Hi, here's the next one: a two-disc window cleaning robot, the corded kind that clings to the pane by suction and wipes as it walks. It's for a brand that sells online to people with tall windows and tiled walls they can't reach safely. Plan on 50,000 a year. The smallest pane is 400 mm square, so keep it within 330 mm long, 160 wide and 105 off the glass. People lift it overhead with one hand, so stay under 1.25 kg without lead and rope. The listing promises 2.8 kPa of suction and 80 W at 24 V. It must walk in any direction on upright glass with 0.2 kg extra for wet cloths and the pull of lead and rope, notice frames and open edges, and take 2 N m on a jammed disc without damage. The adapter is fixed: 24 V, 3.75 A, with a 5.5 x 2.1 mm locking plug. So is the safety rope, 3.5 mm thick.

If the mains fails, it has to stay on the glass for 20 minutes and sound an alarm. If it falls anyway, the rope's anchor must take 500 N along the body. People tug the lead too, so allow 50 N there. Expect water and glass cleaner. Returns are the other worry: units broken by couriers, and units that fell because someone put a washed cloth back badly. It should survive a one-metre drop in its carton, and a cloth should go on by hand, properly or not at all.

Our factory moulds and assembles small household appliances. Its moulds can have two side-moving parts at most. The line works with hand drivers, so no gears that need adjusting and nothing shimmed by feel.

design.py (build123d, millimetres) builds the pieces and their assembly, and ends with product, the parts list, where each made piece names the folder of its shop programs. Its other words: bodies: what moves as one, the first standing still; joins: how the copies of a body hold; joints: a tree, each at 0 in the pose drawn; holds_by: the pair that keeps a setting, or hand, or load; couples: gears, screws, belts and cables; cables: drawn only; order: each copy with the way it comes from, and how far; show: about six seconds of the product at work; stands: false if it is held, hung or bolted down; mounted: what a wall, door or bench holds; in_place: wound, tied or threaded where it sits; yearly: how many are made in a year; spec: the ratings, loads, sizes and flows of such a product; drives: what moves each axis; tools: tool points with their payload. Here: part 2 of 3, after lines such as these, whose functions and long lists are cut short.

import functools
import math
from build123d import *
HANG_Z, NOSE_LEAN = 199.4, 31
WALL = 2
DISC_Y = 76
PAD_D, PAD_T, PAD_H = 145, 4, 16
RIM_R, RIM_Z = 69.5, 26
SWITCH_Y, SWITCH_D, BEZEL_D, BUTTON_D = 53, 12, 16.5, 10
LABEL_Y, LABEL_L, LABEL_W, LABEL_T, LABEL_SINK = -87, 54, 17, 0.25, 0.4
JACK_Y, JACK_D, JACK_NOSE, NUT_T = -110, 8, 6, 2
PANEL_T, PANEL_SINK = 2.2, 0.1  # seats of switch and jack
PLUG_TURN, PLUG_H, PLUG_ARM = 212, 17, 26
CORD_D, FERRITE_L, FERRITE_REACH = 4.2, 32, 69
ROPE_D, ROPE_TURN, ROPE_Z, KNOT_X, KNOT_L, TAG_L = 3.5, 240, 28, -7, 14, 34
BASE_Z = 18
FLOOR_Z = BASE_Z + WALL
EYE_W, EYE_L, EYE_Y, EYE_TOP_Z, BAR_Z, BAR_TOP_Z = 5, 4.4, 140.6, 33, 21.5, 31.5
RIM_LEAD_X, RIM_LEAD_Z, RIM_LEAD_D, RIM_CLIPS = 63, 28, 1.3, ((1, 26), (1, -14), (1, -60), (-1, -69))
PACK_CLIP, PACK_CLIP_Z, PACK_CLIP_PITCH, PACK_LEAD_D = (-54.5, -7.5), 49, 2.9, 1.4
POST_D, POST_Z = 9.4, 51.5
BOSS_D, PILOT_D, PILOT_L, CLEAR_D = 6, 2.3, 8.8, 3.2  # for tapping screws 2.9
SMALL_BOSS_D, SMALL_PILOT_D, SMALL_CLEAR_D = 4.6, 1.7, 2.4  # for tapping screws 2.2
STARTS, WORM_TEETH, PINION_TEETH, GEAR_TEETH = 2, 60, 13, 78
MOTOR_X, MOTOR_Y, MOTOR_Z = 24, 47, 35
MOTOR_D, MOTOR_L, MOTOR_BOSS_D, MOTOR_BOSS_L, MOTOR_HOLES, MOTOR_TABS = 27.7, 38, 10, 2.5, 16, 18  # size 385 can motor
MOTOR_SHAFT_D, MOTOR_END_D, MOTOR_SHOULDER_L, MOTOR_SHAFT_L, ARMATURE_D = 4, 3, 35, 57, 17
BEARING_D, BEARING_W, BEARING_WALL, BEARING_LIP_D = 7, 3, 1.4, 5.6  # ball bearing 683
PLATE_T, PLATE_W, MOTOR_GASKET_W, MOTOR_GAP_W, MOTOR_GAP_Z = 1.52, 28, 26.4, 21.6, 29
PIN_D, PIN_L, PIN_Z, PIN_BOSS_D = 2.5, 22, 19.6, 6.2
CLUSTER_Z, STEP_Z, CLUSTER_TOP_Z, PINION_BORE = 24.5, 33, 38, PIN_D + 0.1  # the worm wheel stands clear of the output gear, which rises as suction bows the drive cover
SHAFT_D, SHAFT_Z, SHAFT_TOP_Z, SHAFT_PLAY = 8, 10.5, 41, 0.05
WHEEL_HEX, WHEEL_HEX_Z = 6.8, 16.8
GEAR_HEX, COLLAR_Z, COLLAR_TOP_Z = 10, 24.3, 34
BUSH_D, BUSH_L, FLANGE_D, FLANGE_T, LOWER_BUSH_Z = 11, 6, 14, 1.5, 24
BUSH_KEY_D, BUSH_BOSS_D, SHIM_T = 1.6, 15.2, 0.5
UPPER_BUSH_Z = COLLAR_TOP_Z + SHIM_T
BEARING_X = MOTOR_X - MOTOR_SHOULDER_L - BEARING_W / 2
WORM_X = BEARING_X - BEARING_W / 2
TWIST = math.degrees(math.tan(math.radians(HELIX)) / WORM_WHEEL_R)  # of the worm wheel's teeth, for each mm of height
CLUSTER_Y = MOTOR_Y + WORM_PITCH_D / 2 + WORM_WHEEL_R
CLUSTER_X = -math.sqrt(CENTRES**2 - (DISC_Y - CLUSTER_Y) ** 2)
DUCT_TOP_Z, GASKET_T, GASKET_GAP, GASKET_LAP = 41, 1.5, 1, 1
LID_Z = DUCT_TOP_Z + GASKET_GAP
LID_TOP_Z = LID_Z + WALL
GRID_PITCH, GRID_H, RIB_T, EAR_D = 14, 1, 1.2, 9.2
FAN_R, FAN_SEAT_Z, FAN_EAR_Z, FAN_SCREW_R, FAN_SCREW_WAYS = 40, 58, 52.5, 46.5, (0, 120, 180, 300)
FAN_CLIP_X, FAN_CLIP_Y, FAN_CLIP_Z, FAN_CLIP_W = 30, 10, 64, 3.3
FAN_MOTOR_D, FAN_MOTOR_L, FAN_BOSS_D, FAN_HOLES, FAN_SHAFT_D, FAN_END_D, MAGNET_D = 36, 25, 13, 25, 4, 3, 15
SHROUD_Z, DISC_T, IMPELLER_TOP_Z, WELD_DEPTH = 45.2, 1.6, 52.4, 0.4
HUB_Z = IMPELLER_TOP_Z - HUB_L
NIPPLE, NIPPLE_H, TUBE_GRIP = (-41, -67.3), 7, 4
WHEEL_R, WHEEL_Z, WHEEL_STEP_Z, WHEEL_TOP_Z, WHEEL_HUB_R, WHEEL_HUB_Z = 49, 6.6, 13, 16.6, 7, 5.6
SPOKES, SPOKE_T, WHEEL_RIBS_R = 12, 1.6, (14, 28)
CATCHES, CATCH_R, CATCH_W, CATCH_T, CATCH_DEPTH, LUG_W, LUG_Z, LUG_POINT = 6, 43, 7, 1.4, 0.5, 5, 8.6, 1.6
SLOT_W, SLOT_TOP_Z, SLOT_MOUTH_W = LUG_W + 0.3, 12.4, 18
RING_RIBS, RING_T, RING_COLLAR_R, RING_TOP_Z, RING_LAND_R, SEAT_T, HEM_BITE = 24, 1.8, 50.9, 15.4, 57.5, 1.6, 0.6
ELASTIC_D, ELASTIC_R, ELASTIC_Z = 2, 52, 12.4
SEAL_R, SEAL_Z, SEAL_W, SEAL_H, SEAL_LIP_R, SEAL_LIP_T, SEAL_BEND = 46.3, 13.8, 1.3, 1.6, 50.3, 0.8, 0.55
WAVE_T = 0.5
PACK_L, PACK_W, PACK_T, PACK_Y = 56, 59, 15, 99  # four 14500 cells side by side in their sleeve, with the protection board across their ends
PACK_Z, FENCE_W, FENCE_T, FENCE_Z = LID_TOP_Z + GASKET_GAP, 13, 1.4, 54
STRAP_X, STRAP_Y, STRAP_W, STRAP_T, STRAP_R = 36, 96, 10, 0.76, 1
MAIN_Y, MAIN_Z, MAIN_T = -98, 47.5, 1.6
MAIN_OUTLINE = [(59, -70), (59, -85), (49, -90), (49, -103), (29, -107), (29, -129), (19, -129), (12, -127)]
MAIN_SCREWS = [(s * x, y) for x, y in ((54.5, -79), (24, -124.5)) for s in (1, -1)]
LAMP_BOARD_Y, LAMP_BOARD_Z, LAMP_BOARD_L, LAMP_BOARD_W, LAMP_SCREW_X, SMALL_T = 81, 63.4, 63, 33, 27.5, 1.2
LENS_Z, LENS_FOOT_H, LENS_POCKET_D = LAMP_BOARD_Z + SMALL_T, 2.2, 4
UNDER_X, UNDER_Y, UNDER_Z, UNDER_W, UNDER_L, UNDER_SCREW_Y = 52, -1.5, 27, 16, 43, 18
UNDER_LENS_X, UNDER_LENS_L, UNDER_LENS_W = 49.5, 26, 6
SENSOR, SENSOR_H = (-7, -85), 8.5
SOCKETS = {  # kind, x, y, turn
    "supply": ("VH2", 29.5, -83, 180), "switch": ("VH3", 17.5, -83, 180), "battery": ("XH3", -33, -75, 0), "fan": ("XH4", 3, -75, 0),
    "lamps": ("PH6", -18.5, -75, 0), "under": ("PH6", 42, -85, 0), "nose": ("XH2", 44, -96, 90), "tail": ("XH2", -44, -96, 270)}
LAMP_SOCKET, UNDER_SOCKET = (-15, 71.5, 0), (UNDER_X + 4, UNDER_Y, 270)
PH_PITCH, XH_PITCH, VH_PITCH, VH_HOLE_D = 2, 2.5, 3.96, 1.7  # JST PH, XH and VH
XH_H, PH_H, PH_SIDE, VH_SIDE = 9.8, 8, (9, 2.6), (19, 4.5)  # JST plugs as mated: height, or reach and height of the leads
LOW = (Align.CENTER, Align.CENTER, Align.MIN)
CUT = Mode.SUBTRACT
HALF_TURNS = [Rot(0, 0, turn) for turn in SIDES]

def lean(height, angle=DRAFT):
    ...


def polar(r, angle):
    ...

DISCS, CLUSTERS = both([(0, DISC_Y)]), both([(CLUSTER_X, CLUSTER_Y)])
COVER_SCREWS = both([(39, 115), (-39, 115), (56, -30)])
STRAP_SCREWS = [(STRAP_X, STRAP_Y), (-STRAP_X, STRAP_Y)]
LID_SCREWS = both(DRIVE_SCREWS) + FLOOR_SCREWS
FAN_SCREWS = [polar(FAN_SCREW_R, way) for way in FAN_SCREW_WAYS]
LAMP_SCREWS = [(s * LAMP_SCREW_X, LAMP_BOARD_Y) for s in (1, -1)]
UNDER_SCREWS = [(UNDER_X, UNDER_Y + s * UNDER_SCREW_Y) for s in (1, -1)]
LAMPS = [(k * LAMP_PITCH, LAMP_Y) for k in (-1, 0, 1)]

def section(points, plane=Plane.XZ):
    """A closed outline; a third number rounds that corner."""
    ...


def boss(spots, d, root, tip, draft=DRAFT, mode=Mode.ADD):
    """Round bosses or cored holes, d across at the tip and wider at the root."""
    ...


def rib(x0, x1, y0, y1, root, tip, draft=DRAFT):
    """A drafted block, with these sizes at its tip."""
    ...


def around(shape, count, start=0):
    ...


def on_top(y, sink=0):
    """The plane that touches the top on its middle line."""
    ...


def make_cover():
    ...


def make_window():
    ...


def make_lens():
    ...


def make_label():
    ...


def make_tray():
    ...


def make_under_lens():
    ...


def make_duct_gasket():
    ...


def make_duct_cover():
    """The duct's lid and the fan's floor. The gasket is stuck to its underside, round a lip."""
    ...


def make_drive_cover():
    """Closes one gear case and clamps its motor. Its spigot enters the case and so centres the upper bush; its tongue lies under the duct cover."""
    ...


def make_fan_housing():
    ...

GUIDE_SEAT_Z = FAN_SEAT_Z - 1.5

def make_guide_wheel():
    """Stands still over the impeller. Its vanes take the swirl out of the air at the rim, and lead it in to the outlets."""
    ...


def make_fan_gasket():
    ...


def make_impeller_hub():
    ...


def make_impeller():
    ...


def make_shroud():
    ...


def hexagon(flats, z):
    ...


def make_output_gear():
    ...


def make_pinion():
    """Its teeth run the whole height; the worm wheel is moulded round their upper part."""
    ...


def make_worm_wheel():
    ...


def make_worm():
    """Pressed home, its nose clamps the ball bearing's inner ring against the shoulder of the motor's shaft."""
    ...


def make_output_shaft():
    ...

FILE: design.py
def make_bush():
    bore, r = SHAFT_D / 2, BUSH_D / 2 + 0.04
    with BuildPart() as bush:
        revolve(section([(bore + 0.5, 0), (FLANGE_D / 2, 0), (FLANGE_D / 2, FLANGE_T), (r, FLANGE_T), (r, BUSH_L - 0.3), (r - 0.15, BUSH_L - 0.3), (r - 0.45, BUSH_L), (bore, BUSH_L),
                         (bore, 0.3), (bore + 0.15, 0.3)]), Axis.Z)
        with Locations(*[(s * BUSH_D / 2, 0, FLANGE_T) for s in (1, -1)]):
            Cylinder(BUSH_KEY_D / 2, BUSH_L - FLANGE_T - 0.3, align=LOW)
    return bush.part


PLATE_DOWN, PLATE_UP, PLATE_CORNER, PLATE_PILOT_D, PLATE_SCREW_D = MOTOR_Z - FLOOR_Z, LID_Z - 0.2 - MOTOR_Z, 1.5, MOTOR_BOSS_D + 0.1, 2.8


def make_motor_plate():
    with BuildPart() as plate:
        with BuildSketch():
            with Locations((0, (PLATE_DOWN - PLATE_UP) / 2)):
                RectangleRounded(PLATE_W, PLATE_DOWN + PLATE_UP, PLATE_CORNER)
            Circle(PLATE_PILOT_D / 2, mode=CUT)
            with GridLocations(MOTOR_HOLES, 0, 2, 1):
                Circle(PLATE_SCREW_D / 2, mode=CUT)
        extrude(amount=PLATE_T)
    return plate.part


def make_motor_gasket():
    with BuildPart() as gasket:
        with BuildSketch():
            with Locations((0, (PLATE_DOWN - PLATE_UP) / 2)):
                Rectangle(MOTOR_GASKET_W, PLATE_DOWN + PLATE_UP)
            with Locations((0, MOTOR_Z - MOTOR_GAP_Z)):
                RectangleRounded(MOTOR_GAP_W, 3 * PLATE_UP, 2, align=(Align.CENTER, Align.MAX), mode=CUT)
        extrude(amount=GASKET_T)
    return gasket.part


# ---------------------------------------------------------------- wheel, ring and pad

def make_wheel():
    """An open lattice. Its rim seats in the pad ring below and carries the lip seal above.
    The catches hook over its outermost rib, which swells only at the top: they don't grip until the pointed lugs have found their slots."""
    r, c, step, foot, collar = WHEEL_R, CATCH_R, WHEEL_STEP_Z, WHEEL_Z + 1, SEAL_R - 0.03
    half = [(LUG_W / 2, step), (LUG_W / 2 - 0.1, LUG_Z + LUG_POINT), (LUG_W / 2 - 0.1 - LUG_POINT, LUG_Z)]
    with BuildPart() as lug:
        extrude(section([(s * y, z) for s in (1, -1) for y, z in half[::s]], Plane.YZ.offset(r - 1)), amount=3, dir=(1, 0, 0))
        add(turned([(0, WHEEL_Z), (RING_COLLAR_R - 0.5, WHEEL_Z), (RING_COLLAR_R - 0.2, step + 1), (0, step + 1)]), mode=Mode.INTERSECT)
    with BuildPart() as wheel:
        revolve(section([(r - 1.8, WHEEL_Z), (r - 0.7, WHEEL_Z), (r - 0.1, WHEEL_Z + 1), (r, step), (r - 0.05, SEAL_Z), (collar, SEAL_Z), (collar, SEAL_Z + SEAL_H - 0.3),
                         (collar - 0.3, SEAL_Z + SEAL_H), (collar - 1, SEAL_Z + SEAL_H), (collar - 1.05, step), (collar - 1, step - 0.6), (r - 1.9, step - 0.8)]), Axis.Z)
        revolve(section([(c - 2, WHEEL_Z), (c - 1.2, WHEEL_Z), (c - 0.7, WHEEL_Z + 1), (c - 0.6, step - 1.4), (c, step - 0.2), (c, step), (c - 0.8, step + 1), (c - 2.05, step + 1), (c - 2.1, step)]), Axis.Z)
        for rib_r in WHEEL_RIBS_R:
            revolve(section([(rib_r - 0.7, foot), (rib_r + 0.7, foot), (rib_r + 0.8, step), (rib_r - 0.8, step)]), Axis.Z)
        add(around(rib(WHEEL_HUB_R - 1, r - 1.4, -SPOKE_T / 2, SPOKE_T / 2, step, WHEEL_Z), SPOKES))
        revolve(section([(0, WHEEL_HUB_Z), (WHEEL_HUB_R - 0.1, WHEEL_HUB_Z), (WHEEL_HUB_R, step), (WHEEL_HUB_R - 0.05, WHEEL_TOP_Z), (0, WHEEL_TOP_Z)]), Axis.Z)
        add(around(lug.part, CATCHES, 180 / CATCHES))
        extrude(hexagon(WHEEL_HEX + 0.1, SHAFT_Z), amount=WHEEL_TOP_Z - SHAFT_Z, mode=CUT)
        boss([(0, 0)], WHEEL_HEX, WHEEL_TOP_Z, WHEEL_TOP_Z - 0.9, draft=40, mode=CUT)
        boss([(0, 0)], 8, WHEEL_HUB_Z - 1, SHAFT_Z - WALL, draft=2, mode=CUT)
        boss([(0, 0)], CLEAR_D, WHEEL_HUB_Z, SHAFT_Z, draft=0, mode=CUT)
    return wheel.part


SEAT_R, CATCH_TIP_Z = CATCH_R + 0.7, WHEEL_STEP_Z + 1.2


def make_pad_ring():
    """The wheel's rim shuts on its seat all round. Six catches stand inside that seat, and the ribs bite into the pad's hem.
    There is a slot with a wide mouth for every one of the wheel's spokes. Only the outer land presses the cloth, so that the vacuum reaches out to it."""
    r, c, step, web = WHEEL_R, CATCH_R, WHEEL_STEP_Z, PAD_T + RING_T
    edge, span, tip = PAD_D / 2 - PAD_H / 2, math.degrees(CATCH_W / CATCH_R), CATCH_R - CATCH_DEPTH
    with BuildPart() as catch:
        revolve(section([(c + 0.35, WHEEL_Z - SEAT_T), (c + 0.25, step - 0.2), (tip, step + 0.75), (tip, CATCH_TIP_Z), (c + 0.3, RING_TOP_Z), (c + CATCH_T, RING_TOP_Z),
                         (c + CATCH_T + 0.4, WHEEL_Z - SEAT_T)]), Axis.Z, span)
    half = [(SLOT_W / 2 - 0.1, LUG_Z - 0.4), (SLOT_W / 2, SLOT_TOP_Z), (SLOT_MOUTH_W / 2, RING_TOP_Z + 0.1)]
    with BuildPart() as slot:
        extrude(section([(s * y, z) for s in (1, -1) for y, z in half[::s]], Plane.YZ.offset(r - 2)), amount=5, dir=(1, 0, 0))
    with BuildPart() as ring:
        with BuildSketch(Plane.XZ):
            with BuildLine():
                x, z = polar(PAD_H / 2 - PAD_T, 72)
                Polyline((edge + x, PAD_H / 2 + z), (edge + x - 0.2, web), (RING_LAND_R + 1.2, web), (RING_LAND_R, WHEEL_Z + 0.1), (RING_COLLAR_R, WHEEL_Z + 0.1), (RING_COLLAR_R - 0.15, RING_TOP_Z),
                         (r + 0.8, RING_TOP_Z), (r + 0.35, RING_TOP_Z - 0.8), (r + 0.2, WHEEL_Z), (SEAT_R, WHEEL_Z), (SEAT_R, WHEEL_Z - SEAT_T), (RING_LAND_R - 0.6, WHEEL_Z - SEAT_T),
                         (RING_LAND_R, PAD_T), (edge, PAD_T))
                ThreePointArc((edge, PAD_T), (PAD_D / 2 - PAD_T, PAD_H / 2), (edge + x, PAD_H / 2 + z))
            make_face()
        revolve(axis=Axis.Z)
        add(around(rib(RING_COLLAR_R - 0.6, edge + 1.4, -RIB_T / 2, RIB_T / 2, web - 0.5, PAD_H - PAD_T - 1), RING_RIBS, 180 / RING_RIBS))
        add(around(rib(RING_COLLAR_R + 5, edge - 1, -RIB_T / 2 + 0.1, RIB_T / 2 - 0.1, PAD_H - PAD_T - 1.5, PAD_H - PAD_T + HEM_BITE), RING_RIBS, 180 / RING_RIBS))
        add(around(catch.part, CATCHES, 180 / SPOKES - span / 2))
        add(around(slot.part, SPOKES), mode=CUT)
    return ring.part


def make_pad():
    edge, hem = PAD_D / 2 - PAD_H / 2, RING_COLLAR_R + 0.3
    with BuildPart() as pad:
        with BuildSketch(Plane.XZ):
            with BuildLine():
                Polyline((edge, 0), (0, 0), (0, PAD_T), (edge, PAD_T))
                ThreePointArc((edge, PAD_T), (PAD_D / 2 - PAD_T, PAD_H / 2), (edge, PAD_H - PAD_T))
                Line((edge, PAD_H - PAD_T), (hem + PAD_T, PAD_H - PAD_T))
                TangentArc((hem + PAD_T, PAD_H - PAD_T), (hem, PAD_H), tangent=(-1, 0))
                Line((hem, PAD_H), (edge, PAD_H))
                ThreePointArc((edge, PAD_H), (PAD_D / 2, PAD_H / 2), (edge, 0))
            make_face()
        revolve(axis=Axis.Z)
    return pad.part


def make_pad_elastic():
    with BuildPart() as elastic:
        Torus(ELASTIC_R, ELASTIC_D / 2)
    return elastic.part


SEAL_TIP = Vector(SEAL_LIP_R, BASE_Z + SEAL_BEND - 0.5)


def make_wheel_seal():
    """A V-ring that turns with the wheel, drawn unbent. Its lip runs on the tray's underside, and the outside air presses it on.
    Suction lifts the shaft against its thrust washer, so the bush carries the load, and the shaft's end float takes nothing from the lip's bend."""
    top = SEAL_Z + SEAL_H
    root = Vector(SEAL_R + SEAL_W, top - 0.4)
    way = (SEAL_TIP - root).normalized()
    across = way.rotate(Axis.Z, 90) * SEAL_LIP_T
    back = root + across + way * (top - (root + across).Y) / way.Y
    with BuildPart() as seal:
        revolve(section([(SEAL_R + 0.3, SEAL_Z), (root.X, SEAL_Z), *((p.X, p.Y) for p in (root, SEAL_TIP, SEAL_TIP + across, back)), (SEAL_R, top), (SEAL_R, SEAL_Z + 0.3)]), Axis.Z)
    return seal.part


# ---------------------------------------------------------------- battery and boards

STRAP_H, STRAP_INSIDE, STRAP_END = PACK_Z + PACK_T - LID_TOP_Z, PACK_L / 2 + 0.5, STRAP_X + 4.5
BATTERY_PAD, BATTERY_PAD_Y = (2 * GRID_PITCH - 3, 20, 3), DISC_Y + GRID_PITCH - 1


def make_battery_strap():
    t, r, x = STRAP_T, STRAP_R, STRAP_INSIDE
    under = [(STRAP_END, 0), (x, 0, r + t), (x, STRAP_H, r)]
    over = [(x + t, STRAP_H + t, r + t), (x + t, t, r), (STRAP_END, t)]
    left = lambda points: [(-p[0], *p[1:]) for p in points[::-1]]
    with BuildPart() as strap:
        extrude(section(under + left(under) + left(over) + over), amount=STRAP_W / 2, both=True)
        boss([(STRAP_X, 0), (-STRAP_X, 0)], CLEAR_D, 0, t, draft=0, mode=CUT)
    return strap.part


def make_battery_pad():
    with BuildPart() as pad:
        with BuildSketch():
            RectangleRounded(*BATTERY_PAD)
        extrude(amount=GASKET_T)
    return pad.part


def main_board_outline():
    right = [(x, y - MAIN_Y) for x, y in MAIN_OUTLINE]
    return right[::-1] + [(-x, y) for x, y in right]


def bare_board(outline, holes, d, thickness):
    with BuildPart() as board:
        extrude(section([(*p, 2) for p in outline], Plane.XY), amount=thickness, dir=(0, 0, 1))
        boss(holes, d, 0, thickness, draft=0, mode=CUT)
    return board.part


def oblong(w, h):
    return [(w / 2, -h / 2), (w / 2, h / 2), (-w / 2, h / 2), (-w / 2, -h / 2)]


def make_main_board():
    with BuildPart() as board:
        add(bare_board(main_board_outline(), [(x, y - MAIN_Y) for x, y in MAIN_SCREWS], CLEAR_D, MAIN_T))
        for name, pins in (("supply", 2), ("switch", 3)):
            _, x, y, _ = SOCKETS[name]
            boss([(x + (k - (pins - 1) / 2) * VH_PITCH, y - MAIN_Y) for k in range(pins)], VH_HOLE_D, 0, MAIN_T, draft=0, mode=CUT)
    return board.part


def make_lamp_board():
    return bare_board(oblong(LAMP_BOARD_L, LAMP_BOARD_W), [(x, y - LAMP_BOARD_Y) for x, y in LAMP_SCREWS], SMALL_CLEAR_D, SMALL_T)


def make_under_board():
    return bare_board(oblong(UNDER_W, UNDER_L), [(x - UNDER_X, y - UNDER_Y) for x, y in UNDER_SCREWS], SMALL_CLEAR_D, SMALL_T)


# ---------------------------------------------------------------- bought parts

def turned(points):
    with BuildPart() as part:
        revolve(section(points), Axis.Z)
    return part.part


def pan_screw(d, length, head_d, head_h, point):
    with BuildPart() as screw:
        tip = (0.3, -length) if point else (0.38 * d, -length)
        revolve(section([(0, -length), tip, (d / 2, -length + (0.8 if point else 0.12) * d), (d / 2, 0), (head_d / 2, 0), (head_d / 2, head_h, 0.55 * head_h), (0, head_h)]), Axis.Z)
        with BuildSketch(Plane.XY.offset(head_h)):
            Rectangle(0.95 * d, 0.22 * d)
            Rectangle(0.22 * d, 0.95 * d)
        extrude(amount=-0.55 * head_h, mode=CUT)
    return screw.part


def make_drive_motor():
    r, nose, bore = MOTOR_D / 2, MOTOR_BOSS_D / 2, MOTOR_SHAFT_D / 2 + 0.03
    with BuildPart() as motor:
        add(turned([(bore, MOTOR_BOSS_L), (nose, MOTOR_BOSS_L, 0.5), (nose, 0), (r, 0, 1), (r, -MOTOR_L, 0.5), (nose, -MOTOR_L), (nose, -MOTOR_L - MOTOR_BOSS_L, 1), (bore, -MOTOR_L - MOTOR_BOSS_L)]))
        boss([(0, 0)], ARMATURE_D + 1, 1.5 - MOTOR_L, -5, draft=0, mode=CUT)
        boss([(MOTOR_HOLES / 2, 0), (-MOTOR_HOLES / 2, 0)], 2.5, -4, 0, draft=0, mode=CUT)
        with Locations((MOTOR_TABS / 2, 0, -MOTOR_L - 3.2), (-MOTOR_TABS / 2, 0, -MOTOR_L - 3.2)):
            Box(0.5, 2.8, 3.2, align=LOW)
    return motor.part


def motor_rotor(d, end_d, back, shoulder, length, core_d, core_from, core_to):
    """A rotor whose shaft steps down to its end, so that what is pressed on stops at the shoulder."""
    return turned([(0, -back), (d / 2, -back), (d / 2, -core_to), (core_d / 2, -core_to), (core_d / 2, -core_from), (d / 2, -core_from), (d / 2, shoulder), (end_d / 2, shoulder),
                   (end_d / 2, length - 0.3), (end_d / 2 - 0.3, length), (0, length)])


def make_fan_motor():
    r, nose, bore = FAN_MOTOR_D / 2, FAN_BOSS_D / 2, FAN_SHAFT_D / 2 + 0.03
    with BuildPart() as motor:
        add(turned([(bore, WALL), (nose, WALL, 0.5), (nose, 0), (r, 0, 1), (r, -FAN_MOTOR_L, 1), (nose, -FAN_MOTOR_L), (nose, -FAN_MOTOR_L - 2, 1), (bore, -FAN_MOTOR_L - 2)]))
        boss([(0, 0)], MAGNET_D + 1, 3 - FAN_MOTOR_L, -4, draft=0, mode=CUT)
        boss([(FAN_HOLES / 2, 0), (-FAN_HOLES / 2, 0)], 3, -5.5, 0, draft=0, mode=CUT)
        boss([polar(12.5, 60 * k) for k in range(6)], 4, -FAN_MOTOR_L, 2 - FAN_MOTOR_L, draft=0, mode=CUT)
        with Locations((0, r - 1, -FAN_MOTOR_L + 3)):
            Box(11, 5, 4, align=LOW)
    return motor.part


def make_battery():
    with BuildPart() as pack:
        with BuildSketch(Plane.YZ):
            with Locations((0, PACK_T / 2)):
                SlotOverall(PACK_W, PACK_T)
        extrude(amount=PACK_L / 2, both=True)
        fillet(pack.edges().filter_by(Axis.X, reverse=True), 1.5)
    return pack.part


def make_switch():
    with BuildPart() as switch:
        add(turned([(0, -11), (SWITCH_D / 2 - 0.2, -11), (SWITCH_D / 2 - 0.2, 0), (BEZEL_D / 2, 0), (BEZEL_D / 2, 0.6), (BEZEL_D / 2 - 1.2, 1.5), (BUTTON_D / 2 + 0.2, 1.5), (BUTTON_D / 2 + 0.2, -4.5), (0, -4.5)]))
        for s in (1, -1):
            x = s * (SWITCH_D / 2 - 0.4)
            extrude(section([(x, -PANEL_T), (x + s * 1.1, -PANEL_T), (x, -PANEL_T - 4.5)]), amount=1.5, both=True)
            with Locations((s * 2.5, 0, -14.5)):
                Box(0.6, 2.8, 3.5, align=LOW)
    return switch.part


def make_button():
    with BuildPart() as button:
        with BuildSketch(Plane.XZ):
            with BuildLine():
                Polyline((0, 2.4), (0, -3), (BUTTON_D / 2, -3), (BUTTON_D / 2, 1.6))
                TangentArc((0, 2.4), (BUTTON_D / 2, 1.6), tangent=(1, 0))
            make_face()
        revolve(axis=Axis.Z)
    return button.part


def make_jack():
    # 5.5 x 2.1 barrel socket with an M8 x 0.75 nose
    with BuildPart() as jack:
        add(turned([(0, -10.5), (5, -10.5), (5, -PANEL_T - 1.5), (5.8, -PANEL_T - 1.5), (5.8, -PANEL_T), (JACK_D / 2, -PANEL_T), (JACK_D / 2, JACK_NOSE), (2.8, JACK_NOSE), (2.8, -4), (1, -4), (1, 4), (0, 4)]))
        with Locations((0, 2.5, -13.5), (0, -2.5, -13.5)):
            Box(2.4, 0.5, 3, align=LOW)
    return jack.part


def make_jack_nut():
    with BuildPart() as nut:
        extrude(hexagon(10.5, 0), amount=NUT_T)
        add(turned([(JACK_D / 2, 0), (6.2, 0), (6.2, NUT_T - 0.5), (5.2, NUT_T), (JACK_D / 2, NUT_T)]), mode=Mode.INTERSECT)
    return nut.part


def make_plug_collar():
    with BuildPart() as collar:
        add(turned([(JACK_D / 2, NUT_T + 0.3), (5.3, NUT_T + 0.3), (5.3, JACK_NOSE + 1), (2.8, JACK_NOSE + 1), (2.8, JACK_NOSE), (JACK_D / 2, JACK_NOSE)]))
        boss([polar(5.5, 15 * k) for k in range(24)], 0.8, NUT_T, JACK_NOSE + 1, draft=0, mode=CUT)
    return collar.part


def make_plug():
    ribs = [p for k in range(4) for p in ((3.9 - 0.2 * k, 13 + 3 * k), (3.1 - 0.15 * k, 13 + 3 * k), (3.1 - 0.15 * k, 14 + 3 * k), (3.85 - 0.2 * k, 14 + 3 * k))]
    with BuildPart() as plug:
        add(turned([(1.05, -3), (2.75, -3), (2.75, JACK_NOSE + 1), (5.6, JACK_NOSE + 1), (5.6, PLUG_H + 5.2, 2), (0, PLUG_H + 5.2), (0, 5), (1.05, 5)]))
        add(Plane((0, 0, PLUG_H), z_dir=(1, 0, 0)) * turned([(0, 0), (4.8, 0), (4.6, 8), (4, 10), *ribs, (3.2, PLUG_ARM), (0, PLUG_ARM)]))
    return plug.part


def make_ferrite():
    return turned([(CORD_D / 2, 0), (3.2, 0), (3.6, 3), (7, 5, 1.5), (7, FERRITE_L - 5, 1.5), (3.6, FERRITE_L - 3), (3.2, FERRITE_L), (CORD_D / 2, FERRITE_L)])


KNOT = Plane((KNOT_X, -DISC_Y - RIM_R - 5, ROPE_Z), z_dir=(*polar(1, ROPE_TURN), 0))


def cord(points, bend):
    path = FilletPolyline(*points, radius=bend)
    with BuildPart() as length:
        with BuildSketch(Plane(path @ 0, z_dir=path % 0)):
            Circle(ROPE_D / 2)
        sweep(path=path)
    return length.part


def make_rope_knot():
    """The rope's end: a bight round the bar of the eye, a barrel knot and the tag."""
    back, over, under = -EYE_Y + ROPE_D / 2 + 0.2, BAR_TOP_Z + ROPE_D / 2 + 0.2, BAR_Z - ROPE_D / 2 - 0.2
    at = lambda along, up=0: KNOT.origin + KNOT.z_dir * along + Vector(0, 0, up)
    x, out = -0.2, -DISC_Y - RIM_R - 1.5
    bight = cord([at(3, 2), (x, out, over), (x, back, over), (x, back, under), (x, out, under), at(3, -2)], 2.2)
    tag = cord([at(KNOT_L - 4.2), at(KNOT_L - 4.2) + Vector(*polar(TAG_L / 2, ROPE_TURN + 78), 0), at(KNOT_L - 4.2) + Vector(*polar(TAG_L, ROPE_TURN + 86), 0)], 40)
    with BuildPart() as turns:
        with BuildSketch(Plane.XZ):
            for k, r in enumerate((3.2, 3.4, 3.2, 2.4)):
                with Locations((r, 2 + 3.2 * k)):
                    Circle(ROPE_D / 2 + 0.1)
            Polygon((0, 1), (3, 1), (3, KNOT_L - 3), (ROPE_D / 2, KNOT_L), (0, KNOT_L), align=None)
        revolve(axis=Axis.Z)
    with BuildPart() as knot:
        add([KNOT * turns.part, bight, tag])
    return knot.part


def upright_socket(pins, pitch, rim, front, back, height, mated):
    """A keyed wire-to-board socket with its plug in."""
    width = (pins - 1) * pitch + rim
    with BuildPart() as socket:
        with Locations((0, (front - back) / 2)):
            Box(width, front + back, height, align=LOW)
        Box(width - 1.6, 3.2, mated, align=LOW)
        with Locations((0, 0, mated - 1)):
            Box(width - 0.2, 3.2, 1, align=LOW)
        with Locations(*[(s * (pins - 1) * pitch / 2, front, 2.5) for s in (1, -1)]):
            Box(1, 1, height, align=LOW, mode=CUT)
    return socket.part


def side_socket(width, back, depth, height, reach, lead_z):
    with BuildPart() as socket:
        with Locations((0, (back - depth) / 2)):
            Box(width, back + depth, height, align=LOW)
        with Locations((0, -reach / 2, lead_z)):
            Box(width - 1.2, reach, 0.7 * height)
        with Locations((0, -depth + 1, height)):
            Box(0.4 * width, 4, 1.2, mode=CUT)
    return socket.part


def make_pressure_sensor():
    with BuildPart() as sensor:
        Box(7, 7, 3.5, align=LOW)
        boss([(0, 0)], 2.8, 3.5, SENSOR_H, draft=2)
        boss([(0, 0)], 1, 3.5, SENSOR_H, draft=0, mode=CUT)
    return sensor.part


# ---------------------------------------------------------------- places

ON_WALL = Pos(0, 0, HANG_Z) * Rot(0, -NOSE_LEAN, 0) * Rot(90, 0, 0)
FLIP = Rot(180, 0, 0)
MOTOR = Location(Plane((MOTOR_X, MOTOR_Y, MOTOR_Z), x_dir=(0, 1, 0), z_dir=(-1, 0, 0)))
FAN_MOTOR_Z = FAN_SEAT_Z + WALL
FAN_MOTOR = Pos(0, 0, FAN_MOTOR_Z) * FLIP
SWITCH, JACK = Location(on_top(SWITCH_Y, PANEL_SINK)), Location(on_top(JACK_Y, PANEL_SINK))
PLUG = JACK * Rot(0, 0, PLUG_TURN)
MAIN_TOP_Z = MAIN_Z + MAIN_T
CLUSTER_TURN = 270 % (360 / WORM_TEETH) - TWIST * (MOTOR_Z - STEP_Z)
MESH = math.degrees(math.atan2(DISC_Y - CLUSTER_Y, -CLUSTER_X))
DISC_TURN = (MESH + 180 - (CLUSTER_TURN - MESH) * PINION_TEETH / GEAR_TEETH - 180 / GEAR_TEETH) % (360 / GEAR_TEETH)
CLUSTER_PLACES = [side * Location((CLUSTER_X, CLUSTER_Y, 0), CLUSTER_TURN) for side in HALF_TURNS]
DISC_PLACES = [side * Location((0, DISC_Y, 0), DISC_TURN) for side in HALF_TURNS]
CORD_START, CORD_WAY = (PLUG * Pos(PLUG_ARM, 0, PLUG_H)).position, Plane(PLUG).x_dir
FERRITE = Plane(CORD_START + Vector(*polar(FERRITE_REACH, PLUG_TURN - 10), -2), z_dir=(*polar(1, PLUG_TURN - 17), 0))


def socket_place(name):
    _, x, y, turn = SOCKETS[name]
    return Location((x, y, MAIN_TOP_Z), turn)


def sockets(kind):
    return [socket_place(name) for name in SOCKETS if SOCKETS[name][0] == kind]


if __name__ == "__main__":
    bush, lens, plate, motor_gasket = make_bush(), make_lens(), make_motor_plate(), make_motor_gasket()
    shaft, gear, pinion, worm_wheel, worm = make_output_shaft(), make_output_gear(), make_pinion(), make_worm_wheel(), make_worm()
    wheel, ring, pad, seal, motor = make_wheel(), make_pad_ring(), make_pad(), make_wheel_seal(), make_drive_motor()
    drive_cover, elastic = make_drive_cover(), make_pad_elastic()
    rotor = motor_rotor(MOTOR_SHAFT_D, MOTOR_END_D, MOTOR_L + 2, MOTOR_SHOULDER_L, MOTOR_SHAFT_L, ARMATURE_D, 6, 28)
    fan_rotor = motor_rotor(FAN_SHAFT_D, FAN_END_D, FAN_MOTOR_L + 1.5, FAN_MOTOR_Z - IMPELLER_TOP_Z, FAN_MOTOR_Z - HUB_Z, MAGNET_D, 5, 21)
    tapper, small_tapper = pan_screw(2.9, 9.5, 5.5, 2.4, True), pan_screw(2.2, 6.5, 4.2, 1.8, True)
    m3_8, m25_5 = pan_screw(3, 8, 5.6, 2.4, False), pan_screw(2.5, 5, 5, 2.1, False)
    pin = turned([(0, 0), (PIN_D / 2 - 0.3, 0), (PIN_D / 2, 0.3), (PIN_D / 2, PIN_L - 0.3), (PIN_D / 2 - 0.3, PIN_L), (0, PIN_L)])
    shim = turned([(SHAFT_D / 2 + 0.05, 0), (FLANGE_D / 2, 0), (FLANGE_D / 2, SHIM_T), (SHAFT_D / 2 + 0.05, SHIM_T)])
    wave_washer = turned([(1.6, 0), (3.5, 0), (3.5, WAVE_T), (1.6, WAVE_T)])
    inner_ring = turned([(MOTOR_END_D / 2, 0), (2.15, 0), (2.15, BEARING_W), (MOTOR_END_D / 2, BEARING_W)])  # clamped between the shaft's shoulder and the worm
    outer_ring = turned([(2.2, 0), (BEARING_D / 2, 0), (BEARING_D / 2, BEARING_W), (2.2, BEARING_W)])
    xh2, xh3, xh4 = (upright_socket(n, XH_PITCH, 4.9, 2.35, 3.4, 7, XH_H) for n in (2, 3, 4))
    ph6, ph6_side = upright_socket(6, PH_PITCH, 3.9, 1.7, 2.8, 6, PH_H), side_socket(13.9, 1.35, 6.25, 4.8, *PH_SIDE)
    vh2, vh3 = (side_socket(n * VH_PITCH, 1.2, 13.4, 8.5, *VH_SIDE) for n in (2, 3))
    bearing_at = MOTOR * Pos(0, 0, MOTOR_X - BEARING_X - BEARING_W / 2)
    assembly = Compound(children=[
        ON_WALL * make_tray(),  # Tray-1
        ON_WALL * make_cover(),  # Cover-1
        ON_WALL * make_window(),  # Window-1
        ON_WALL * Location((*LAMPS[0], LENS_Z)) * lens,  # Blue lens-1
        ON_WALL * Location((*LAMPS[1], LENS_Z)) * lens,  # Smoked lens-1
        ON_WALL * Location((*LAMPS[2], LENS_Z)) * lens,  # Amber lens-1
        ON_WALL * Location(on_top(LABEL_Y, LABEL_SINK)) * make_label(),  # Label-1
        ON_WALL * SWITCH * make_switch(),  # Power switch-1
        ON_WALL * SWITCH * make_button(),  # Switch button-1
        ON_WALL * JACK * make_jack(),  # DC jack-1
        ON_WALL * JACK * Rot(0, 0, 30) * make_jack_nut(),  # Jack nut-1
        ON_WALL * PLUG * make_plug(),  # DC plug-1
        ON_WALL * PLUG * make_plug_collar(),  # Plug collar-1
        ON_WALL * Location(FERRITE) * make_ferrite(),  # Ferrite-1
        ON_WALL * make_rope_knot(),  # Rope knot-1
        ON_WALL * Location((UNDER_LENS_X, UNDER_Y, BASE_Z)) * make_under_lens(),  # Under lens-1
        ON_WALL * Location((0, 0, LID_Z - GASKET_T)) * make_duct_gasket(),  # Duct gasket-1
        ON_WALL * make_duct_cover(),  # Duct cover-1
        *[ON_WALL * side * drive_cover for side in HALF_TURNS],  # Drive cover
        ON_WALL * Location((0, 0, LID_TOP_Z)) * make_fan_gasket(),  # Fan gasket-1
        ON_WALL * make_fan_housing(),  # Fan housing-1
        ON_WALL * make_guide_wheel(),  # Guide wheel-1
        ON_WALL * FAN_MOTOR * make_fan_motor(),  # Fan motor-1
        ON_WALL * FAN_MOTOR * fan_rotor,  # Fan rotor-1
        ON_WALL * Location((0, 0, HUB_Z)) * make_impeller_hub(),  # Impeller hub-1
        ON_WALL * make_impeller(),  # Impeller-1
        ON_WALL * make_shroud(),  # Impeller shroud-1
        *[ON_WALL * FAN_MOTOR * Pos(s * FAN_HOLES / 2, 0, FAN_MOTOR_Z - GUIDE_SEAT_Z) * m3_8 for s in (1, -1)],  # Fan motor screw
        *[ON_WALL * Pos(x, y, FAN_EAR_Z + WALL) * tapper for x, y in FAN_SCREWS],  # Fan screw
        *[ON_WALL * side * MOTOR * motor for side in HALF_TURNS],  # Drive motor
        *[ON_WALL * side * MOTOR * rotor for side in HALF_TURNS],  # Drive rotor
        *[ON_WALL * side * MOTOR * plate for side in HALF_TURNS],  # Motor plate
        *[ON_WALL * side * MOTOR * Pos(0, 0, PLATE_T) * motor_gasket for side in HALF_TURNS],  # Motor gasket
        *[ON_WALL * side * MOTOR * Pos(s * MOTOR_HOLES / 2, 0, PLATE_T) * m25_5 for side in HALF_TURNS for s in (1, -1)],  # Motor screw
        *[ON_WALL * side * MOTOR * Pos(0, 0, MOTOR_X - WORM_X) * worm for side in HALF_TURNS],  # Worm
        *[ON_WALL * side * bearing_at * inner_ring for side in HALF_TURNS],  # Bearing inner ring
        *[ON_WALL * side * bearing_at * outer_ring for side in HALF_TURNS],  # Bearing outer ring
        *[ON_WALL * Pos(x, y, PIN_Z) * pin for x, y in CLUSTERS],  # Gear pin
        *[ON_WALL * place * pinion for place in CLUSTER_PLACES],  # Pinion

        *[ON_WALL * place * worm_wheel for place in CLUSTER_PLACES],  # Worm wheel
        *[ON_WALL * Pos(x, y, LOWER_BUSH_Z) * FLIP * bush for x, y in DISCS],  # Bush
        *[ON_WALL * Pos(x, y, UPPER_BUSH_Z) * bush for x, y in DISCS],  # Bush
        *[ON_WALL * place * shaft for place in DISC_PLACES],  # Output shaft
        *[ON_WALL * place * gear for place in DISC_PLACES],  # Output gear
        *[ON_WALL * place * Pos(0, 0, COLLAR_TOP_Z) * shim for place in DISC_PLACES],  # Thrust washer
        *[ON_WALL * place * seal for place in DISC_PLACES],  # Wheel seal
        *[ON_WALL * place * wheel for place in DISC_PLACES],  # Wheel
        *[ON_WALL * place * Pos(0, 0, SHAFT_Z - WALL - WAVE_T) * wave_washer for place in DISC_PLACES],  # Wave washer
        *[ON_WALL * place * Pos(0, 0, SHAFT_Z - WALL - WAVE_T) * FLIP * m3_8 for place in DISC_PLACES],  # Wheel screw
        *[ON_WALL * place * ring for place in DISC_PLACES],  # Pad ring
        *[ON_WALL * place * pad for place in DISC_PLACES],  # Pad
        *[ON_WALL * place * Pos(0, 0, ELASTIC_Z) * elastic for place in DISC_PLACES],  # Pad elastic
        *[ON_WALL * Pos(x, y, LID_TOP_Z) * tapper for x, y in LID_SCREWS if (x, y) not in STRAP_SCREWS],  # Duct screw
        ON_WALL * Location((0, BATTERY_PAD_Y, LID_TOP_Z)) * make_battery_pad(),  # Battery pad-1
        ON_WALL * Location((0, PACK_Y, PACK_Z)) * make_battery(),  # Battery-1
        ON_WALL * Location((0, STRAP_Y, LID_TOP_Z)) * make_battery_strap(),  # Battery strap-1
        *[ON_WALL * Pos(x, y, LID_TOP_Z + STRAP_T) * tapper for x, y in STRAP_SCREWS],  # Strap screw
        ON_WALL * Location((0, MAIN_Y, MAIN_Z)) * make_main_board(),  # Main board-1
        *[ON_WALL * Pos(x, y, MAIN_TOP_Z) * tapper for x, y in MAIN_SCREWS],  # Board screw
        *[ON_WALL * place * xh2 for place in sockets("XH2")],  # Motor connector
        ON_WALL * socket_place("supply") * vh2,  # Power connector-1
        ON_WALL * socket_place("switch") * vh3,  # Switch connector-1
        ON_WALL * socket_place("battery") * xh3,  # Battery connector-1
        ON_WALL * socket_place("fan") * xh4,  # Fan connector-1
        *[ON_WALL * place * ph6 for place in sockets("PH6")],  # Lamp connector
        ON_WALL * Location((*UNDER_SOCKET[:2], UNDER_Z + SMALL_T), UNDER_SOCKET[2]) * ph6,  # Lamp connector-3
        ON_WALL * Location((*LAMP_SOCKET[:2], LAMP_BOARD_Z + SMALL_T), LAMP_SOCKET[2]) * ph6_side,  # Side connector-1
        ON_WALL * Location((*SENSOR, MAIN_TOP_Z)) * make_pressure_sensor(),  # Pressure sensor-1
        ON_WALL * Location((0, LAMP_BOARD_Y, LAMP_BOARD_Z)) * make_lamp_board(),  # Lamp board-1
        ON_WALL * Location((UNDER_X, UNDER_Y, UNDER_Z)) * make_under_board(),  # Under board-1
        *[ON_WALL * Pos(x, y, LAMP_BOARD_Z) * FLIP * small_tapper for x, y in LAMP_SCREWS],  # Small screw
        *[ON_WALL * Pos(x, y, UNDER_Z + SMALL_T) * small_tapper for x, y in UNDER_SCREWS],  # Small screw
        *[ON_WALL * Pos(x, y, POST_Z - WALL) * FLIP * tapper for x, y in COVER_SCREWS],  # Cover screw
    ])


# ---------------------------------------------------------------- leads

def hung(*point):
    """Where a point of the robot lies when it hangs on the wall."""
    return [round(v, 3) for v in (ON_WALL * Pos(*point)).position]


def heading(*way):
    return [round(v, 6) for v in (Rot(ON_WALL.orientation) * Pos(*way)).position]


def lead(d, finish, points):
    """A lead along straight runs, with bends of a little over three diameters' radius."""
    points = [Vector(p) for p in points]
    ways = [(b - a).normalized() for a, b in zip(points, points[1:])]
    through = [(points[0], ways[0])]
    for corner, before, after in zip(points[1:], ways, ways[1:]):
        back = lean(3.3 * d, before.get_angle(after) / 2)
        through += [(corner - before * back, before), (corner + after * back, after)]
    through.append((points[-1], ways[-1]))
    return {"d": d, "finish": finish, "through": [["frame", hung(*p), heading(*way)] for p, way in through]}


def harness(d, colours, points, pitch=XH_PITCH):
    """Wires side by side across x, which end in an XH plug."""
    pitches = [pitch] * (len(points) - 2) + [XH_PITCH] * 2
    return [lead(d, colour + " plastic", [Vector(p) + Vector((k - (len(colours) - 1) / 2) * apart, 0, 0) for p, apart in zip(points, pitches)]) for k, colour in enumerate(colours)]


def bundle(d, across, points):
    """Six cores that lie flat in their plugs, the first of which is across this way, and are bunched between them."""
    points = [Vector(p) for p in points]
    runs = [Vector(b.X - a.X, b.Y - a.Y).normalized() for a, b in zip(points[1:], points[2:-1])]
    mitres = [(a + b).rotate(Axis.Z, 90) / (1 + a.dot(b)) for a, b in zip(runs, runs[1:])]

    def core(k):
        x, z = polar(d + 0.05, (180, 120, 240, 60, 300, 0)[k])
        flat = [Vector(way) * (k - 2.5) * PH_PITCH for way in (across, (1, 0, 0))]
        return [p + aside for p, aside in zip(points, [flat[0]] * 2 + [mitre * x + Vector(0, 0, z) for mitre in mitres] + [flat[1]] * 2)]
    return [lead(d, "white plastic", core(k)) for k in range(6)]


def over(name, height):
    return (*SOCKETS[name][1:3], MAIN_TOP_Z + height)


def ahead(name, reach, across=0):
    return (SOCKETS[name][1] + across, SOCKETS[name][2] + VH_SIDE[0] + reach, MAIN_TOP_Z + VH_SIDE[1])


def motor_leads():
    """Each pair runs along the rim, one lead over the other in the tray's forks, and rises beside the main board."""
    leads = []
    for name, side, turn in (("nose", 1, -68), ("tail", -1, -73)):
        for s, colour, z in ((1, "red", RIM_LEAD_Z + RIM_LEAD_D + 0.1), (-1, "black", RIM_LEAD_Z)):
            x, y, end, top = side * RIM_LEAD_X, side * MOTOR_Y - s * MOTOR_TABS / 2, SOCKETS[name][2] + s * XH_PITCH / 2, MAIN_TOP_Z + XH_H
            leads.append(lead(RIM_LEAD_D, colour + " plastic", [(side * (MOTOR_X + MOTOR_L + 2.2), y, MOTOR_Z), (x, y, z), (x, turn, z), (side * 54, end, 44 + s), (side * 53.4, end, top + 4.8),
                                                                (SOCKETS[name][1], end, top + 4.8), (SOCKETS[name][1], end, top)]))
    return leads


def power_leads():
    """The leads of jack and switch, each with a loop that lets the cover be lifted and unplugged."""
    leads = []
    for s, colour in ((1, "red"), (-1, "black")):
        lug, x = (JACK * Pos(0, s * 2.5, -12.5)).position, SOCKETS["supply"][1] - s * VH_PITCH / 2
        leads.append(lead(1.6, colour + " plastic", [lug, (9, lug.Y, lug.Z), (x, lug.Y + 6, 61), (x, -80, 66), (x, -50, 65.5), ahead("supply", 8, -s * VH_PITCH / 2), ahead("supply", 0, -s * VH_PITCH / 2)]))
        lug = (SWITCH * Pos(s * 2.5, 0, -13.5)).position
        x = FAN_CLIP_X + s * 0.8
        leads.append(lead(1.6, "red plastic", [lug, (lug.X + 3, lug.Y - 6 + s, lug.Z - 2), (26, 47 + s, 58 - s), (52, 60, 55 - s), (57, 38, 55 - s), (42, 32 - s, 56 - s), (x + 2, 24, FAN_CLIP_Z), (x, FAN_CLIP_Y + 5, FAN_CLIP_Z),
                                               (x, -FAN_CLIP_Y - 6, FAN_CLIP_Z), (SOCKETS["switch"][1] + s * VH_PITCH, -42, 62), ahead("switch", 11, s * VH_PITCH), ahead("switch", 0, s * VH_PITCH)]))
    return leads


FAN_LEAD_Z, PACK_LEAD_Z, SIDE_LEAD_Z = FAN_MOTOR_Z + FAN_MOTOR_L - 5, PACK_Z + PACK_T / 2, LAMP_BOARD_Z + SMALL_T + PH_SIDE[1]
ROPE_START = KNOT.origin + KNOT.z_dir * KNOT_L
FERRITE_END = FERRITE.origin + FERRITE.z_dir * FERRITE_L
WHITE, BLACK = "white plastic", "black plastic"
DRIVE_MOTOR = "brushed DC motor 385, 24 V 12 W, 12600 rpm free, 10 mNm at 11200 rpm and 0.65 A, with PTC, 4 mm shaft stepped to 3 to order"
FAN_UNIT = "brushless DC motor 3625, 1500 rpm/V, 11 to 26 V 50 W, 20000 rpm, 20 mNm, ball bearings, built-in speed-controlling driver, coated against moisture and limited to 2.1 A at 24 V, PWM input and tacho"
POWER_SWITCH = "latching push-button switch, snap-in 12 mm, 30 V DC 6 A"
SUPPLY_PLUG = "right-angle DC plug 5.5 x 2.1 with lock collar, 24 V 5 A, on the adapter's lead"


def made(folder, material, finish, **more):
    return {"folder": folder, "material": material, "finish": finish, **more}


def bought(name, material, finish, grams, **more):
    return {"bought": name, "material": material, "finish": finish, "grams": grams, **more}


def thread(male, d, pitch, x, z0, z1):
    return {"male": male, "d": d, "pitch": pitch, "from": [x, 0, z0], "to": [x, 0, z1]}


def copies(name, *numbers):
    return [f"{name}-{n}" for n in numbers]


def put(names, way=None, travel=0):
    return {"put": names if isinstance(names, list) else [names], **({"from": heading(*way), "travel": travel} if travel else {})}


UP, DOWN, SWING = (0, 0, 1), (0, 0, -1), 35
ENDS = [("nose", 1, 1), ("tail", 2, -1)]
FRAME = {  # by the number of copies
    1: ["Tray", "Cover", "Window", "Blue lens", "Smoked lens", "Amber lens", "Label", "Power switch", "DC jack", "Jack nut", "DC plug", "Plug collar", "Ferrite", "Rope knot", "Under lens",
        "Duct gasket", "Duct cover", "Fan gasket", "Fan housing", "Guide wheel", "Fan motor", "Battery pad", "Battery", "Battery strap", "Main board", "Power connector", "Switch connector",
        "Battery connector", "Fan connector", "Side connector", "Pressure sensor", "Lamp board", "Under board"],
    2: ["Drive cover", "Fan motor screw", "Drive motor", "Motor plate", "Motor gasket", "Bearing outer ring", "Gear pin", "Strap screw", "Motor connector"],
    3: ["Lamp connector"], 4: ["Fan screw", "Motor screw", "Bush", "Board screw", "Small screw"], 6: ["Cover screw"], 12: ["Duct screw"]}
ON_MAIN_BOARD = [*copies("Motor connector", 1, 2), *copies("Lamp connector", 1, 2), "Power connector-1", "Switch connector-1", "Battery connector-1", "Fan connector-1", "Pressure sensor-1"]

product = {
    "name": "Two-disc window cleaning robot",
    "yearly": 50000,
    "pieces": {
        "Tray": made("tray", "ABS", WHITE),
        "Cover": made("cover", "ABS", WHITE),
        "Window": made("window", "PC", "#0c0a16 plastic"),
        "Blue lens": made("lens", "PC", "#a9c0ff plastic"),
        "Smoked lens": made("lens", "PC", "#756c78 plastic"),
        "Amber lens": made("lens", "PC", "#f2c81e plastic"),
        "Label": made("label", "PET", BLACK),
        "Under lens": made("under_lens", "PC", "clear"),
        "Duct cover": made("duct_cover", "ABS", BLACK),
        "Drive cover": made("drive_cover", "ABS", BLACK),
        "Duct gasket": made("duct_gasket", "foam", "dark grey foam"),
        "Fan gasket": made("fan_gasket", "foam", "dark grey foam"),
        "Fan housing": made("fan_housing", "ABS", BLACK),
        "Guide wheel": made("guide_wheel", "ABS", BLACK),
        "Impeller hub": made("impeller_hub", "brass C360", "brass"),
        "Impeller": made("impeller", "PA6-GF30", "grey plastic"),
        "Impeller shroud": made("impeller_shroud", "PA6-GF30", "grey plastic"),
        "Motor plate": made("motor_plate", "galvanised steel DX51D", "zinc steel"),
        "Worm": made("worm", "brass C360", "brass"),
        "Motor gasket": made("motor_gasket", "foam", "dark grey foam"),
        "Pinion": made("pinion", "sintered bronze", "bronze"),  # soaked in oil, like the bushes, so that it is its own bearing on the pin
        "Worm wheel": made("worm_wheel", "acetal (POM)", WHITE),
        "Output gear": made("output_gear", "PA6-GF30", "#e6dfc8 plastic"),
        "Output shaft": made("output_shaft", "cold-heading steel C10C", "zinc steel", threads=[thread(False, 3, 0.5, 0, SHAFT_Z, SHAFT_Z + 8)]),
        "Bush": made("bush", "sintered bronze", "bronze"),
        "Wheel seal": made("wheel_seal", "rubber NBR", "black rubber"),  # its thin lip is greased
        "Wheel": made("wheel", "PA6-GF30", BLACK),
        "Pad ring": made("pad_ring", "PP", BLACK),
        "Pad": made("pad", "fabric", "#6c7262 fabric"),
        "Battery pad": made("battery_pad", "foam", "dark grey foam"),
        "Battery strap": made("battery_strap", "galvanised steel DX51D", "zinc steel"),
        "Main board": made("main_board", "FR4", "green"),  # varnished against moisture after soldering, but for sockets, buzzer and vacuum sensor
        "Lamp board": made("lamp_board", "FR4", "green"),
        "Under board": made("under_board", "FR4", "green"),
        "Pad elastic": bought("braided round elastic 2 mm, closed to a ring", "rubber", "#6c7262 fabric", 1),
        "Drive motor": bought(DRIVE_MOTOR, "steel", "zinc steel", 52, threads=[thread(False, 2.5, 0.45, s * MOTOR_HOLES / 2, 0, -4) for s in (1, -1)]),
        "Drive rotor": bought(DRIVE_MOTOR, "steel", "steel", 29),
        "Fan motor": bought(FAN_UNIT, "steel", "zinc steel", 78, threads=[thread(False, 3, 0.5, s * FAN_HOLES / 2, 0, -5.5) for s in (1, -1)]),
        "Fan rotor": bought(FAN_UNIT, "steel", "steel", 24),
        "Battery": bought("lithium-ion battery pack 14.8 V 800 mAh 1.5 A, four 14500 cells, with balancing protection board and thermistor", "PVC", "#1650c8 plastic", 86),
        "Power switch": bought(POWER_SWITCH, "PA6", BLACK, 2.5),
        "Switch button": bought(POWER_SWITCH, "PA6", "#1c1e1c plastic", 0.5),
        "DC jack": bought("DC panel jack 5.5 x 2.1, 24 V 5 A, M8 x 0.75 nose", "brass", "nickel", 4, threads=[thread(True, JACK_D, 0.75, 0, -PANEL_T, JACK_NOSE)]),
        "Jack nut": bought("panel nut M8 x 0.75, 10.5 across flats", "brass", "nickel", 0.8, threads=[thread(False, JACK_D, 0.75, 0, 0, NUT_T)]),
        "DC plug": bought(SUPPLY_PLUG, "PVC", BLACK, 6),
        "Plug collar": bought(SUPPLY_PLUG, "brass", "nickel", 1.6, threads=[thread(False, JACK_D, 0.75, 0, NUT_T + 0.3, JACK_NOSE)]),
        "Ferrite": bought("moulded ferrite bead on the adapter's lead", "ferrite", BLACK, 11),
        "Rope knot": bought("braided polyester safety rope 3.5 mm, 150 kgf, knotted end", "PET", "#b06a2c fabric", 1.5),
        "Motor connector": bought("JST XH 2-pin socket with keyed plug, 3 A", "PA6", WHITE, 0.4),
        "Battery connector": bought("JST XH 3-pin socket with keyed plug, 3 A", "PA6", WHITE, 0.5),
        "Fan connector": bought("JST XH 4-pin socket with keyed plug, 3 A", "PA6", WHITE, 0.7),
        "Power connector": bought("JST VH 2-pin side-entry socket with keyed plug, 10 A", "PA6", WHITE, 1.3),
        "Switch connector": bought("JST VH 3-pin side-entry socket with keyed plug, 10 A", "PA6", WHITE, 1.8),  # neither plug goes into the other's socket
        "Lamp connector": bought("JST PH 6-pin socket with keyed plug, 2 A", "PA6", WHITE, 0.5),
        "Side connector": bought("JST PH 6-pin side-entry socket with keyed plug, 2 A", "PA6", WHITE, 0.6),
        "Pressure sensor": bought("vacuum sensor XGZP6859D, 3.3 V, 0 to -10 kPa", "PA6", BLACK, 0.4),
        "Thrust washer": bought("shim washer DIN 988 8 x 14 x 0.5, hardened", "steel", "steel", 0.4),
        "Gear pin": bought("dowel pin ISO 8734 2.5 x 22, hardened and ground", "steel", "steel", 0.8),
        "Bearing inner ring": {"bought": "BEARING 683"},
        "Bearing outer ring": {"bought": "BEARING 683"},
        "Motor screw": {"bought": "ISO7045 M2.5x5"},
        "Fan motor screw": {"bought": "ISO7045 M3x8"},
        "Wheel screw": {"bought": "ISO7045 M3x8"},
        "Wave washer": {"bought": "DIN137 M3"},  # pressed flat by the wheel screw
        "Small screw": {"bought": "TAPPING 2.2x6.5"},
        **{name + " screw": {"bought": "TAPPING 2.9x9.5"} for name in ("Fan", "Duct", "Strap", "Board", "Cover")},
    },
    "bodies": {
        **{end + " disc": [f"{name}-{n}" for name in ("Output shaft", "Output gear", "Thrust washer", "Wheel", "Wave washer", "Wheel screw", "Wheel seal", "Pad ring", "Pad", "Pad elastic")] for end, n, _ in ENDS},
        "frame": [f"{name}-{n + 1}" for count, names in FRAME.items() for name in names for n in range(count)],
        **{end + " cluster": [f"Pinion-{n}", f"Worm wheel-{n}"] for end, n, _ in ENDS},
        **{end + " worm": [f"Drive rotor-{n}", f"Worm-{n}", f"Bearing inner ring-{n}"] for end, n, _ in ENDS},
        "fan": ["Fan rotor-1", "Impeller hub-1", "Impeller-1", "Impeller shroud-1"],
        "button": ["Switch button-1"],
    },
    "joins": [
        ["Window-1", "Cover-1", "glue"], ["Label-1", "Cover-1", "glue"], ["Power switch-1", "Cover-1", "snap"], ["Under lens-1", "Tray-1", "glue"],
        ["Impeller hub-1", "Fan rotor-1", "press"], ["Impeller-1", "Impeller hub-1", "overmould"], ["Impeller shroud-1", "Impeller-1", "weld"],
        ["Duct gasket-1", "Duct cover-1", "glue"], ["Battery pad-1", "Drive cover-1", "glue"], ["Rope knot-1", "Tray-1", "linked"],
        *[join for _, n, _ in ENDS for join in (
            [f"Bush-{n}", "Tray-1", "press"], [f"Bush-{n + 2}", f"Drive cover-{n}", "press"], [f"Motor gasket-{n}", f"Motor plate-{n}", "glue"],
            [f"Worm-{n}", f"Drive rotor-{n}", "press"],
            [f"Output gear-{n}", f"Output shaft-{n}", "overmould"], [f"Worm wheel-{n}", f"Pinion-{n}", "overmould"],
            [f"Wheel seal-{n}", f"Wheel-{n}", "glue"], [f"Pad elastic-{n}", f"Pad-{n}", "sew"], [f"Pad ring-{n}", f"Wheel-{n}", "snap"])],  # its catches are ramps, so that a hand peels the ring off
        *[[part, "Main board-1", "solder"] for part in ON_MAIN_BOARD],
        ["Lamp connector-3", "Under board-1", "solder"], ["Side connector-1", "Lamp board-1", "solder"],
    ],
    "joints": [
        {"name": "nose disc", "type": "hinge", "on": "nose disc", "moves": "frame", "at": hung(0, DISC_Y, LOWER_BUSH_Z), "axis": heading(*DOWN)},
        {"name": "tail disc", "type": "hinge", "on": "frame", "moves": "tail disc", "at": hung(0, -DISC_Y, LOWER_BUSH_Z), "axis": heading(*UP)},
        *[joint for end, _, s in ENDS for joint in (
            {"name": end + " cluster", "type": "hinge", "on": "frame", "moves": end + " cluster", "at": hung(s * CLUSTER_X, s * CLUSTER_Y, STEP_Z), "axis": heading(*UP)},
            {"name": end + " worm", "type": "hinge", "on": "frame", "moves": end + " worm", "at": hung(s * MOTOR_X, s * MOTOR_Y, MOTOR_Z), "axis": heading(-s, 0, 0)})],
        {"name": "fan", "type": "hinge", "on": "frame", "moves": "fan", "at": hung(0, 0, FAN_SEAT_Z), "axis": heading(*UP)},
        {"name": "button", "type": "slide", "on": "frame", "moves": "button", "at": hung(*SWITCH.position), "axis": heading(*Plane(SWITCH).z_dir), "range": [-1.5, 0],
         "holds_by": ["Switch button-1", "Power switch-1"]},
    ],
    "couples": [couple for end, n, _ in ENDS for couple in (
        {"follows": end + " cluster", "drive": end + " disc", "ratio": -GEAR_TEETH / PINION_TEETH, "between": [f"Pinion-{n}", f"Output gear-{n}"]},
        {"follows": end + " worm", "drive": end + " cluster", "ratio": WORM_TEETH / STARTS, "between": [f"Worm-{n}", f"Worm wheel-{n}"]})],
    # Discs: 10 mNm x 180 x 0.67 (greased worm) x 0.96 (spur stage), less 0.13 for lip seal and bushes = 1 Nm at 62 rpm, 70 rpm unloaded; the drivers' limit of 1.1 A sets the peak.
    #   The worm doesn't lock, and needn't: at rest the pads' friction holds the robot, and the bridges short the motors.
    # Fan: the blade tips run at 76 m/s, which gives 3.5 kPa at 20000 rpm, and 2.8 kPa behind the guide wheel: 33 N on each pad. It takes 40 W there, and its peak only while it runs up.
    "drives": [*[{"joint": end + " disc", "by": [f"Drive motor-{n}", f"Drive rotor-{n}"], "rated": 1, "peak": 2, "speed": 420, "brake": False} for end, n, _ in ENDS],
               {"joint": "fan", "by": ["Fan motor-1", "Fan rotor-1"], "rated": 0.02, "peak": 0.04, "speed": 120000, "brake": False}],
    "tools": [{"on": f"Pad-{n}", "at": hung(0, s * DISC_Y, 0), "payload_kg": 0.1} for _, n, s in ENDS],  # for water in the pad and the pull of lead and rope; estimated
    # Rails: 24 V 3.75 A from the adapter, by plug, jack, J1, fuse and two diodes; 14.8 V 1.5 A from the battery, by J2, its own fuse and diode.
    #   Both pass the power switch (J3), which cuts every drive, to the drive rail. 3.3 V 0.2 A from a step-down converter.
    #   A charge controller gives the battery 0.24 A up to 16.8 V, ends the charge, and stops by the pack's thermistor. It works with the switch on or off; the controller pauses it while a disc stalls.
    # Fan motor: drive rail, PWM and tacho on J4, four wires, 2.1 A at most. Nose and tail motor: a DRV8870 each, on J5 and J6, red and black along the rim, 0.65 A each as rated.
    #   A common shunt limits one to 1.1 A, and both together to 1.6 A: 3.65 A in all as rated and charging, and 3.75 A with both discs stalled.
    # Lamp board and under board: three lamps and an infrared receiver each, and a pilot lamp on the first, on J7 and J8, six cores. Gyroscope, vacuum sensor and buzzer are on the main board;
    #   the sensor reaches the room under the tail disc by a silicone tube. A stop from the remote halts both discs, and so does loss of mains.
    #   The fan motor is wound for the battery's voltage, which then runs it at 15600 rpm and 19 W: 1.7 kPa, or 40 N on the glass, for 34 minutes, or 27 with worn cells.
    "cables": [
        lead(CORD_D, "black rubber", [CORD_START, CORD_START + CORD_WAY * 10, FERRITE.origin - FERRITE.z_dir * 25, FERRITE_END]),
        lead(ROPE_D, "#b06a2c fabric", [ROPE_START, ROPE_START + KNOT.z_dir * 4, ROPE_START + Vector(*polar(52, ROPE_TURN - 15), 0)]),
        *power_leads(),
        *motor_leads(),
        *harness(1.4, ("yellow", "blue", "black", "red"), [(0, -FAN_MOTOR_D / 2 - 1.5, FAN_LEAD_Z), (0, -30, FAN_LEAD_Z), (SOCKETS["fan"][1], -60, 66), over("fan", XH_H + 7), over("fan", XH_H)]),
        *harness(PACK_LEAD_D, ("red", "white", "black"), [(-15, PACK_Y - PACK_W / 2, PACK_LEAD_Z), (-15, 63, PACK_LEAD_Z), (-38, 43, 52), (-46, 28, 51), (PACK_CLIP[0], 10, PACK_CLIP_Z), (PACK_CLIP[0], -14, PACK_CLIP_Z),
                                                          (-47, -32, 55), (-38, -52, 57), (SOCKETS["battery"][1], -62, MAIN_TOP_Z + XH_H + 5), over("battery", XH_H + 5), over("battery", XH_H)], PACK_CLIP_PITCH),
        *bundle(0.9, (1, 0, 0), [(LAMP_SOCKET[0], LAMP_SOCKET[1] - PH_SIDE[0], SIDE_LEAD_Z), (LAMP_SOCKET[0], 57, SIDE_LEAD_Z), (-19, 45, 65), (-30, 47, 62), (-41, 62, 57), (-55, 55, 56),
                                 (-50, 41, 57), (-37, 30, 62), *((-FAN_CLIP_X, s * (FAN_CLIP_Y + 5), FAN_CLIP_Z) for s in (1, -1)), (SOCKETS["lamps"][1], -55, 64), over("lamps", PH_H + 6), over("lamps", PH_H)]),
        *bundle(0.9, (0, -1, 0), [(*UNDER_SOCKET[:2], UNDER_Z + SMALL_T + PH_H), (*UNDER_SOCKET[:2], 43), (49, -17, 54.5), (43, -55, 55.5), (SOCKETS["under"][1], -70, 62),
                                  over("under", PH_H + 6), over("under", PH_H)]),
        lead(3.5, "clear silicone", [(*NIPPLE, FLOOR_Z + NIPPLE_H - TUBE_GRIP), (*NIPPLE, 68.6), (*SENSOR, 68.6), (*SENSOR, MAIN_TOP_Z + SENSOR_H - TUBE_GRIP)]),  # a 2 x 3.5 tube, stretched over both nipples
    ],
    "order": [
        put("Tray-1"),
        put([*copies("Bush", 1, 2), *copies("Gear pin", 1, 2), "Under lens-1"], UP, 35),
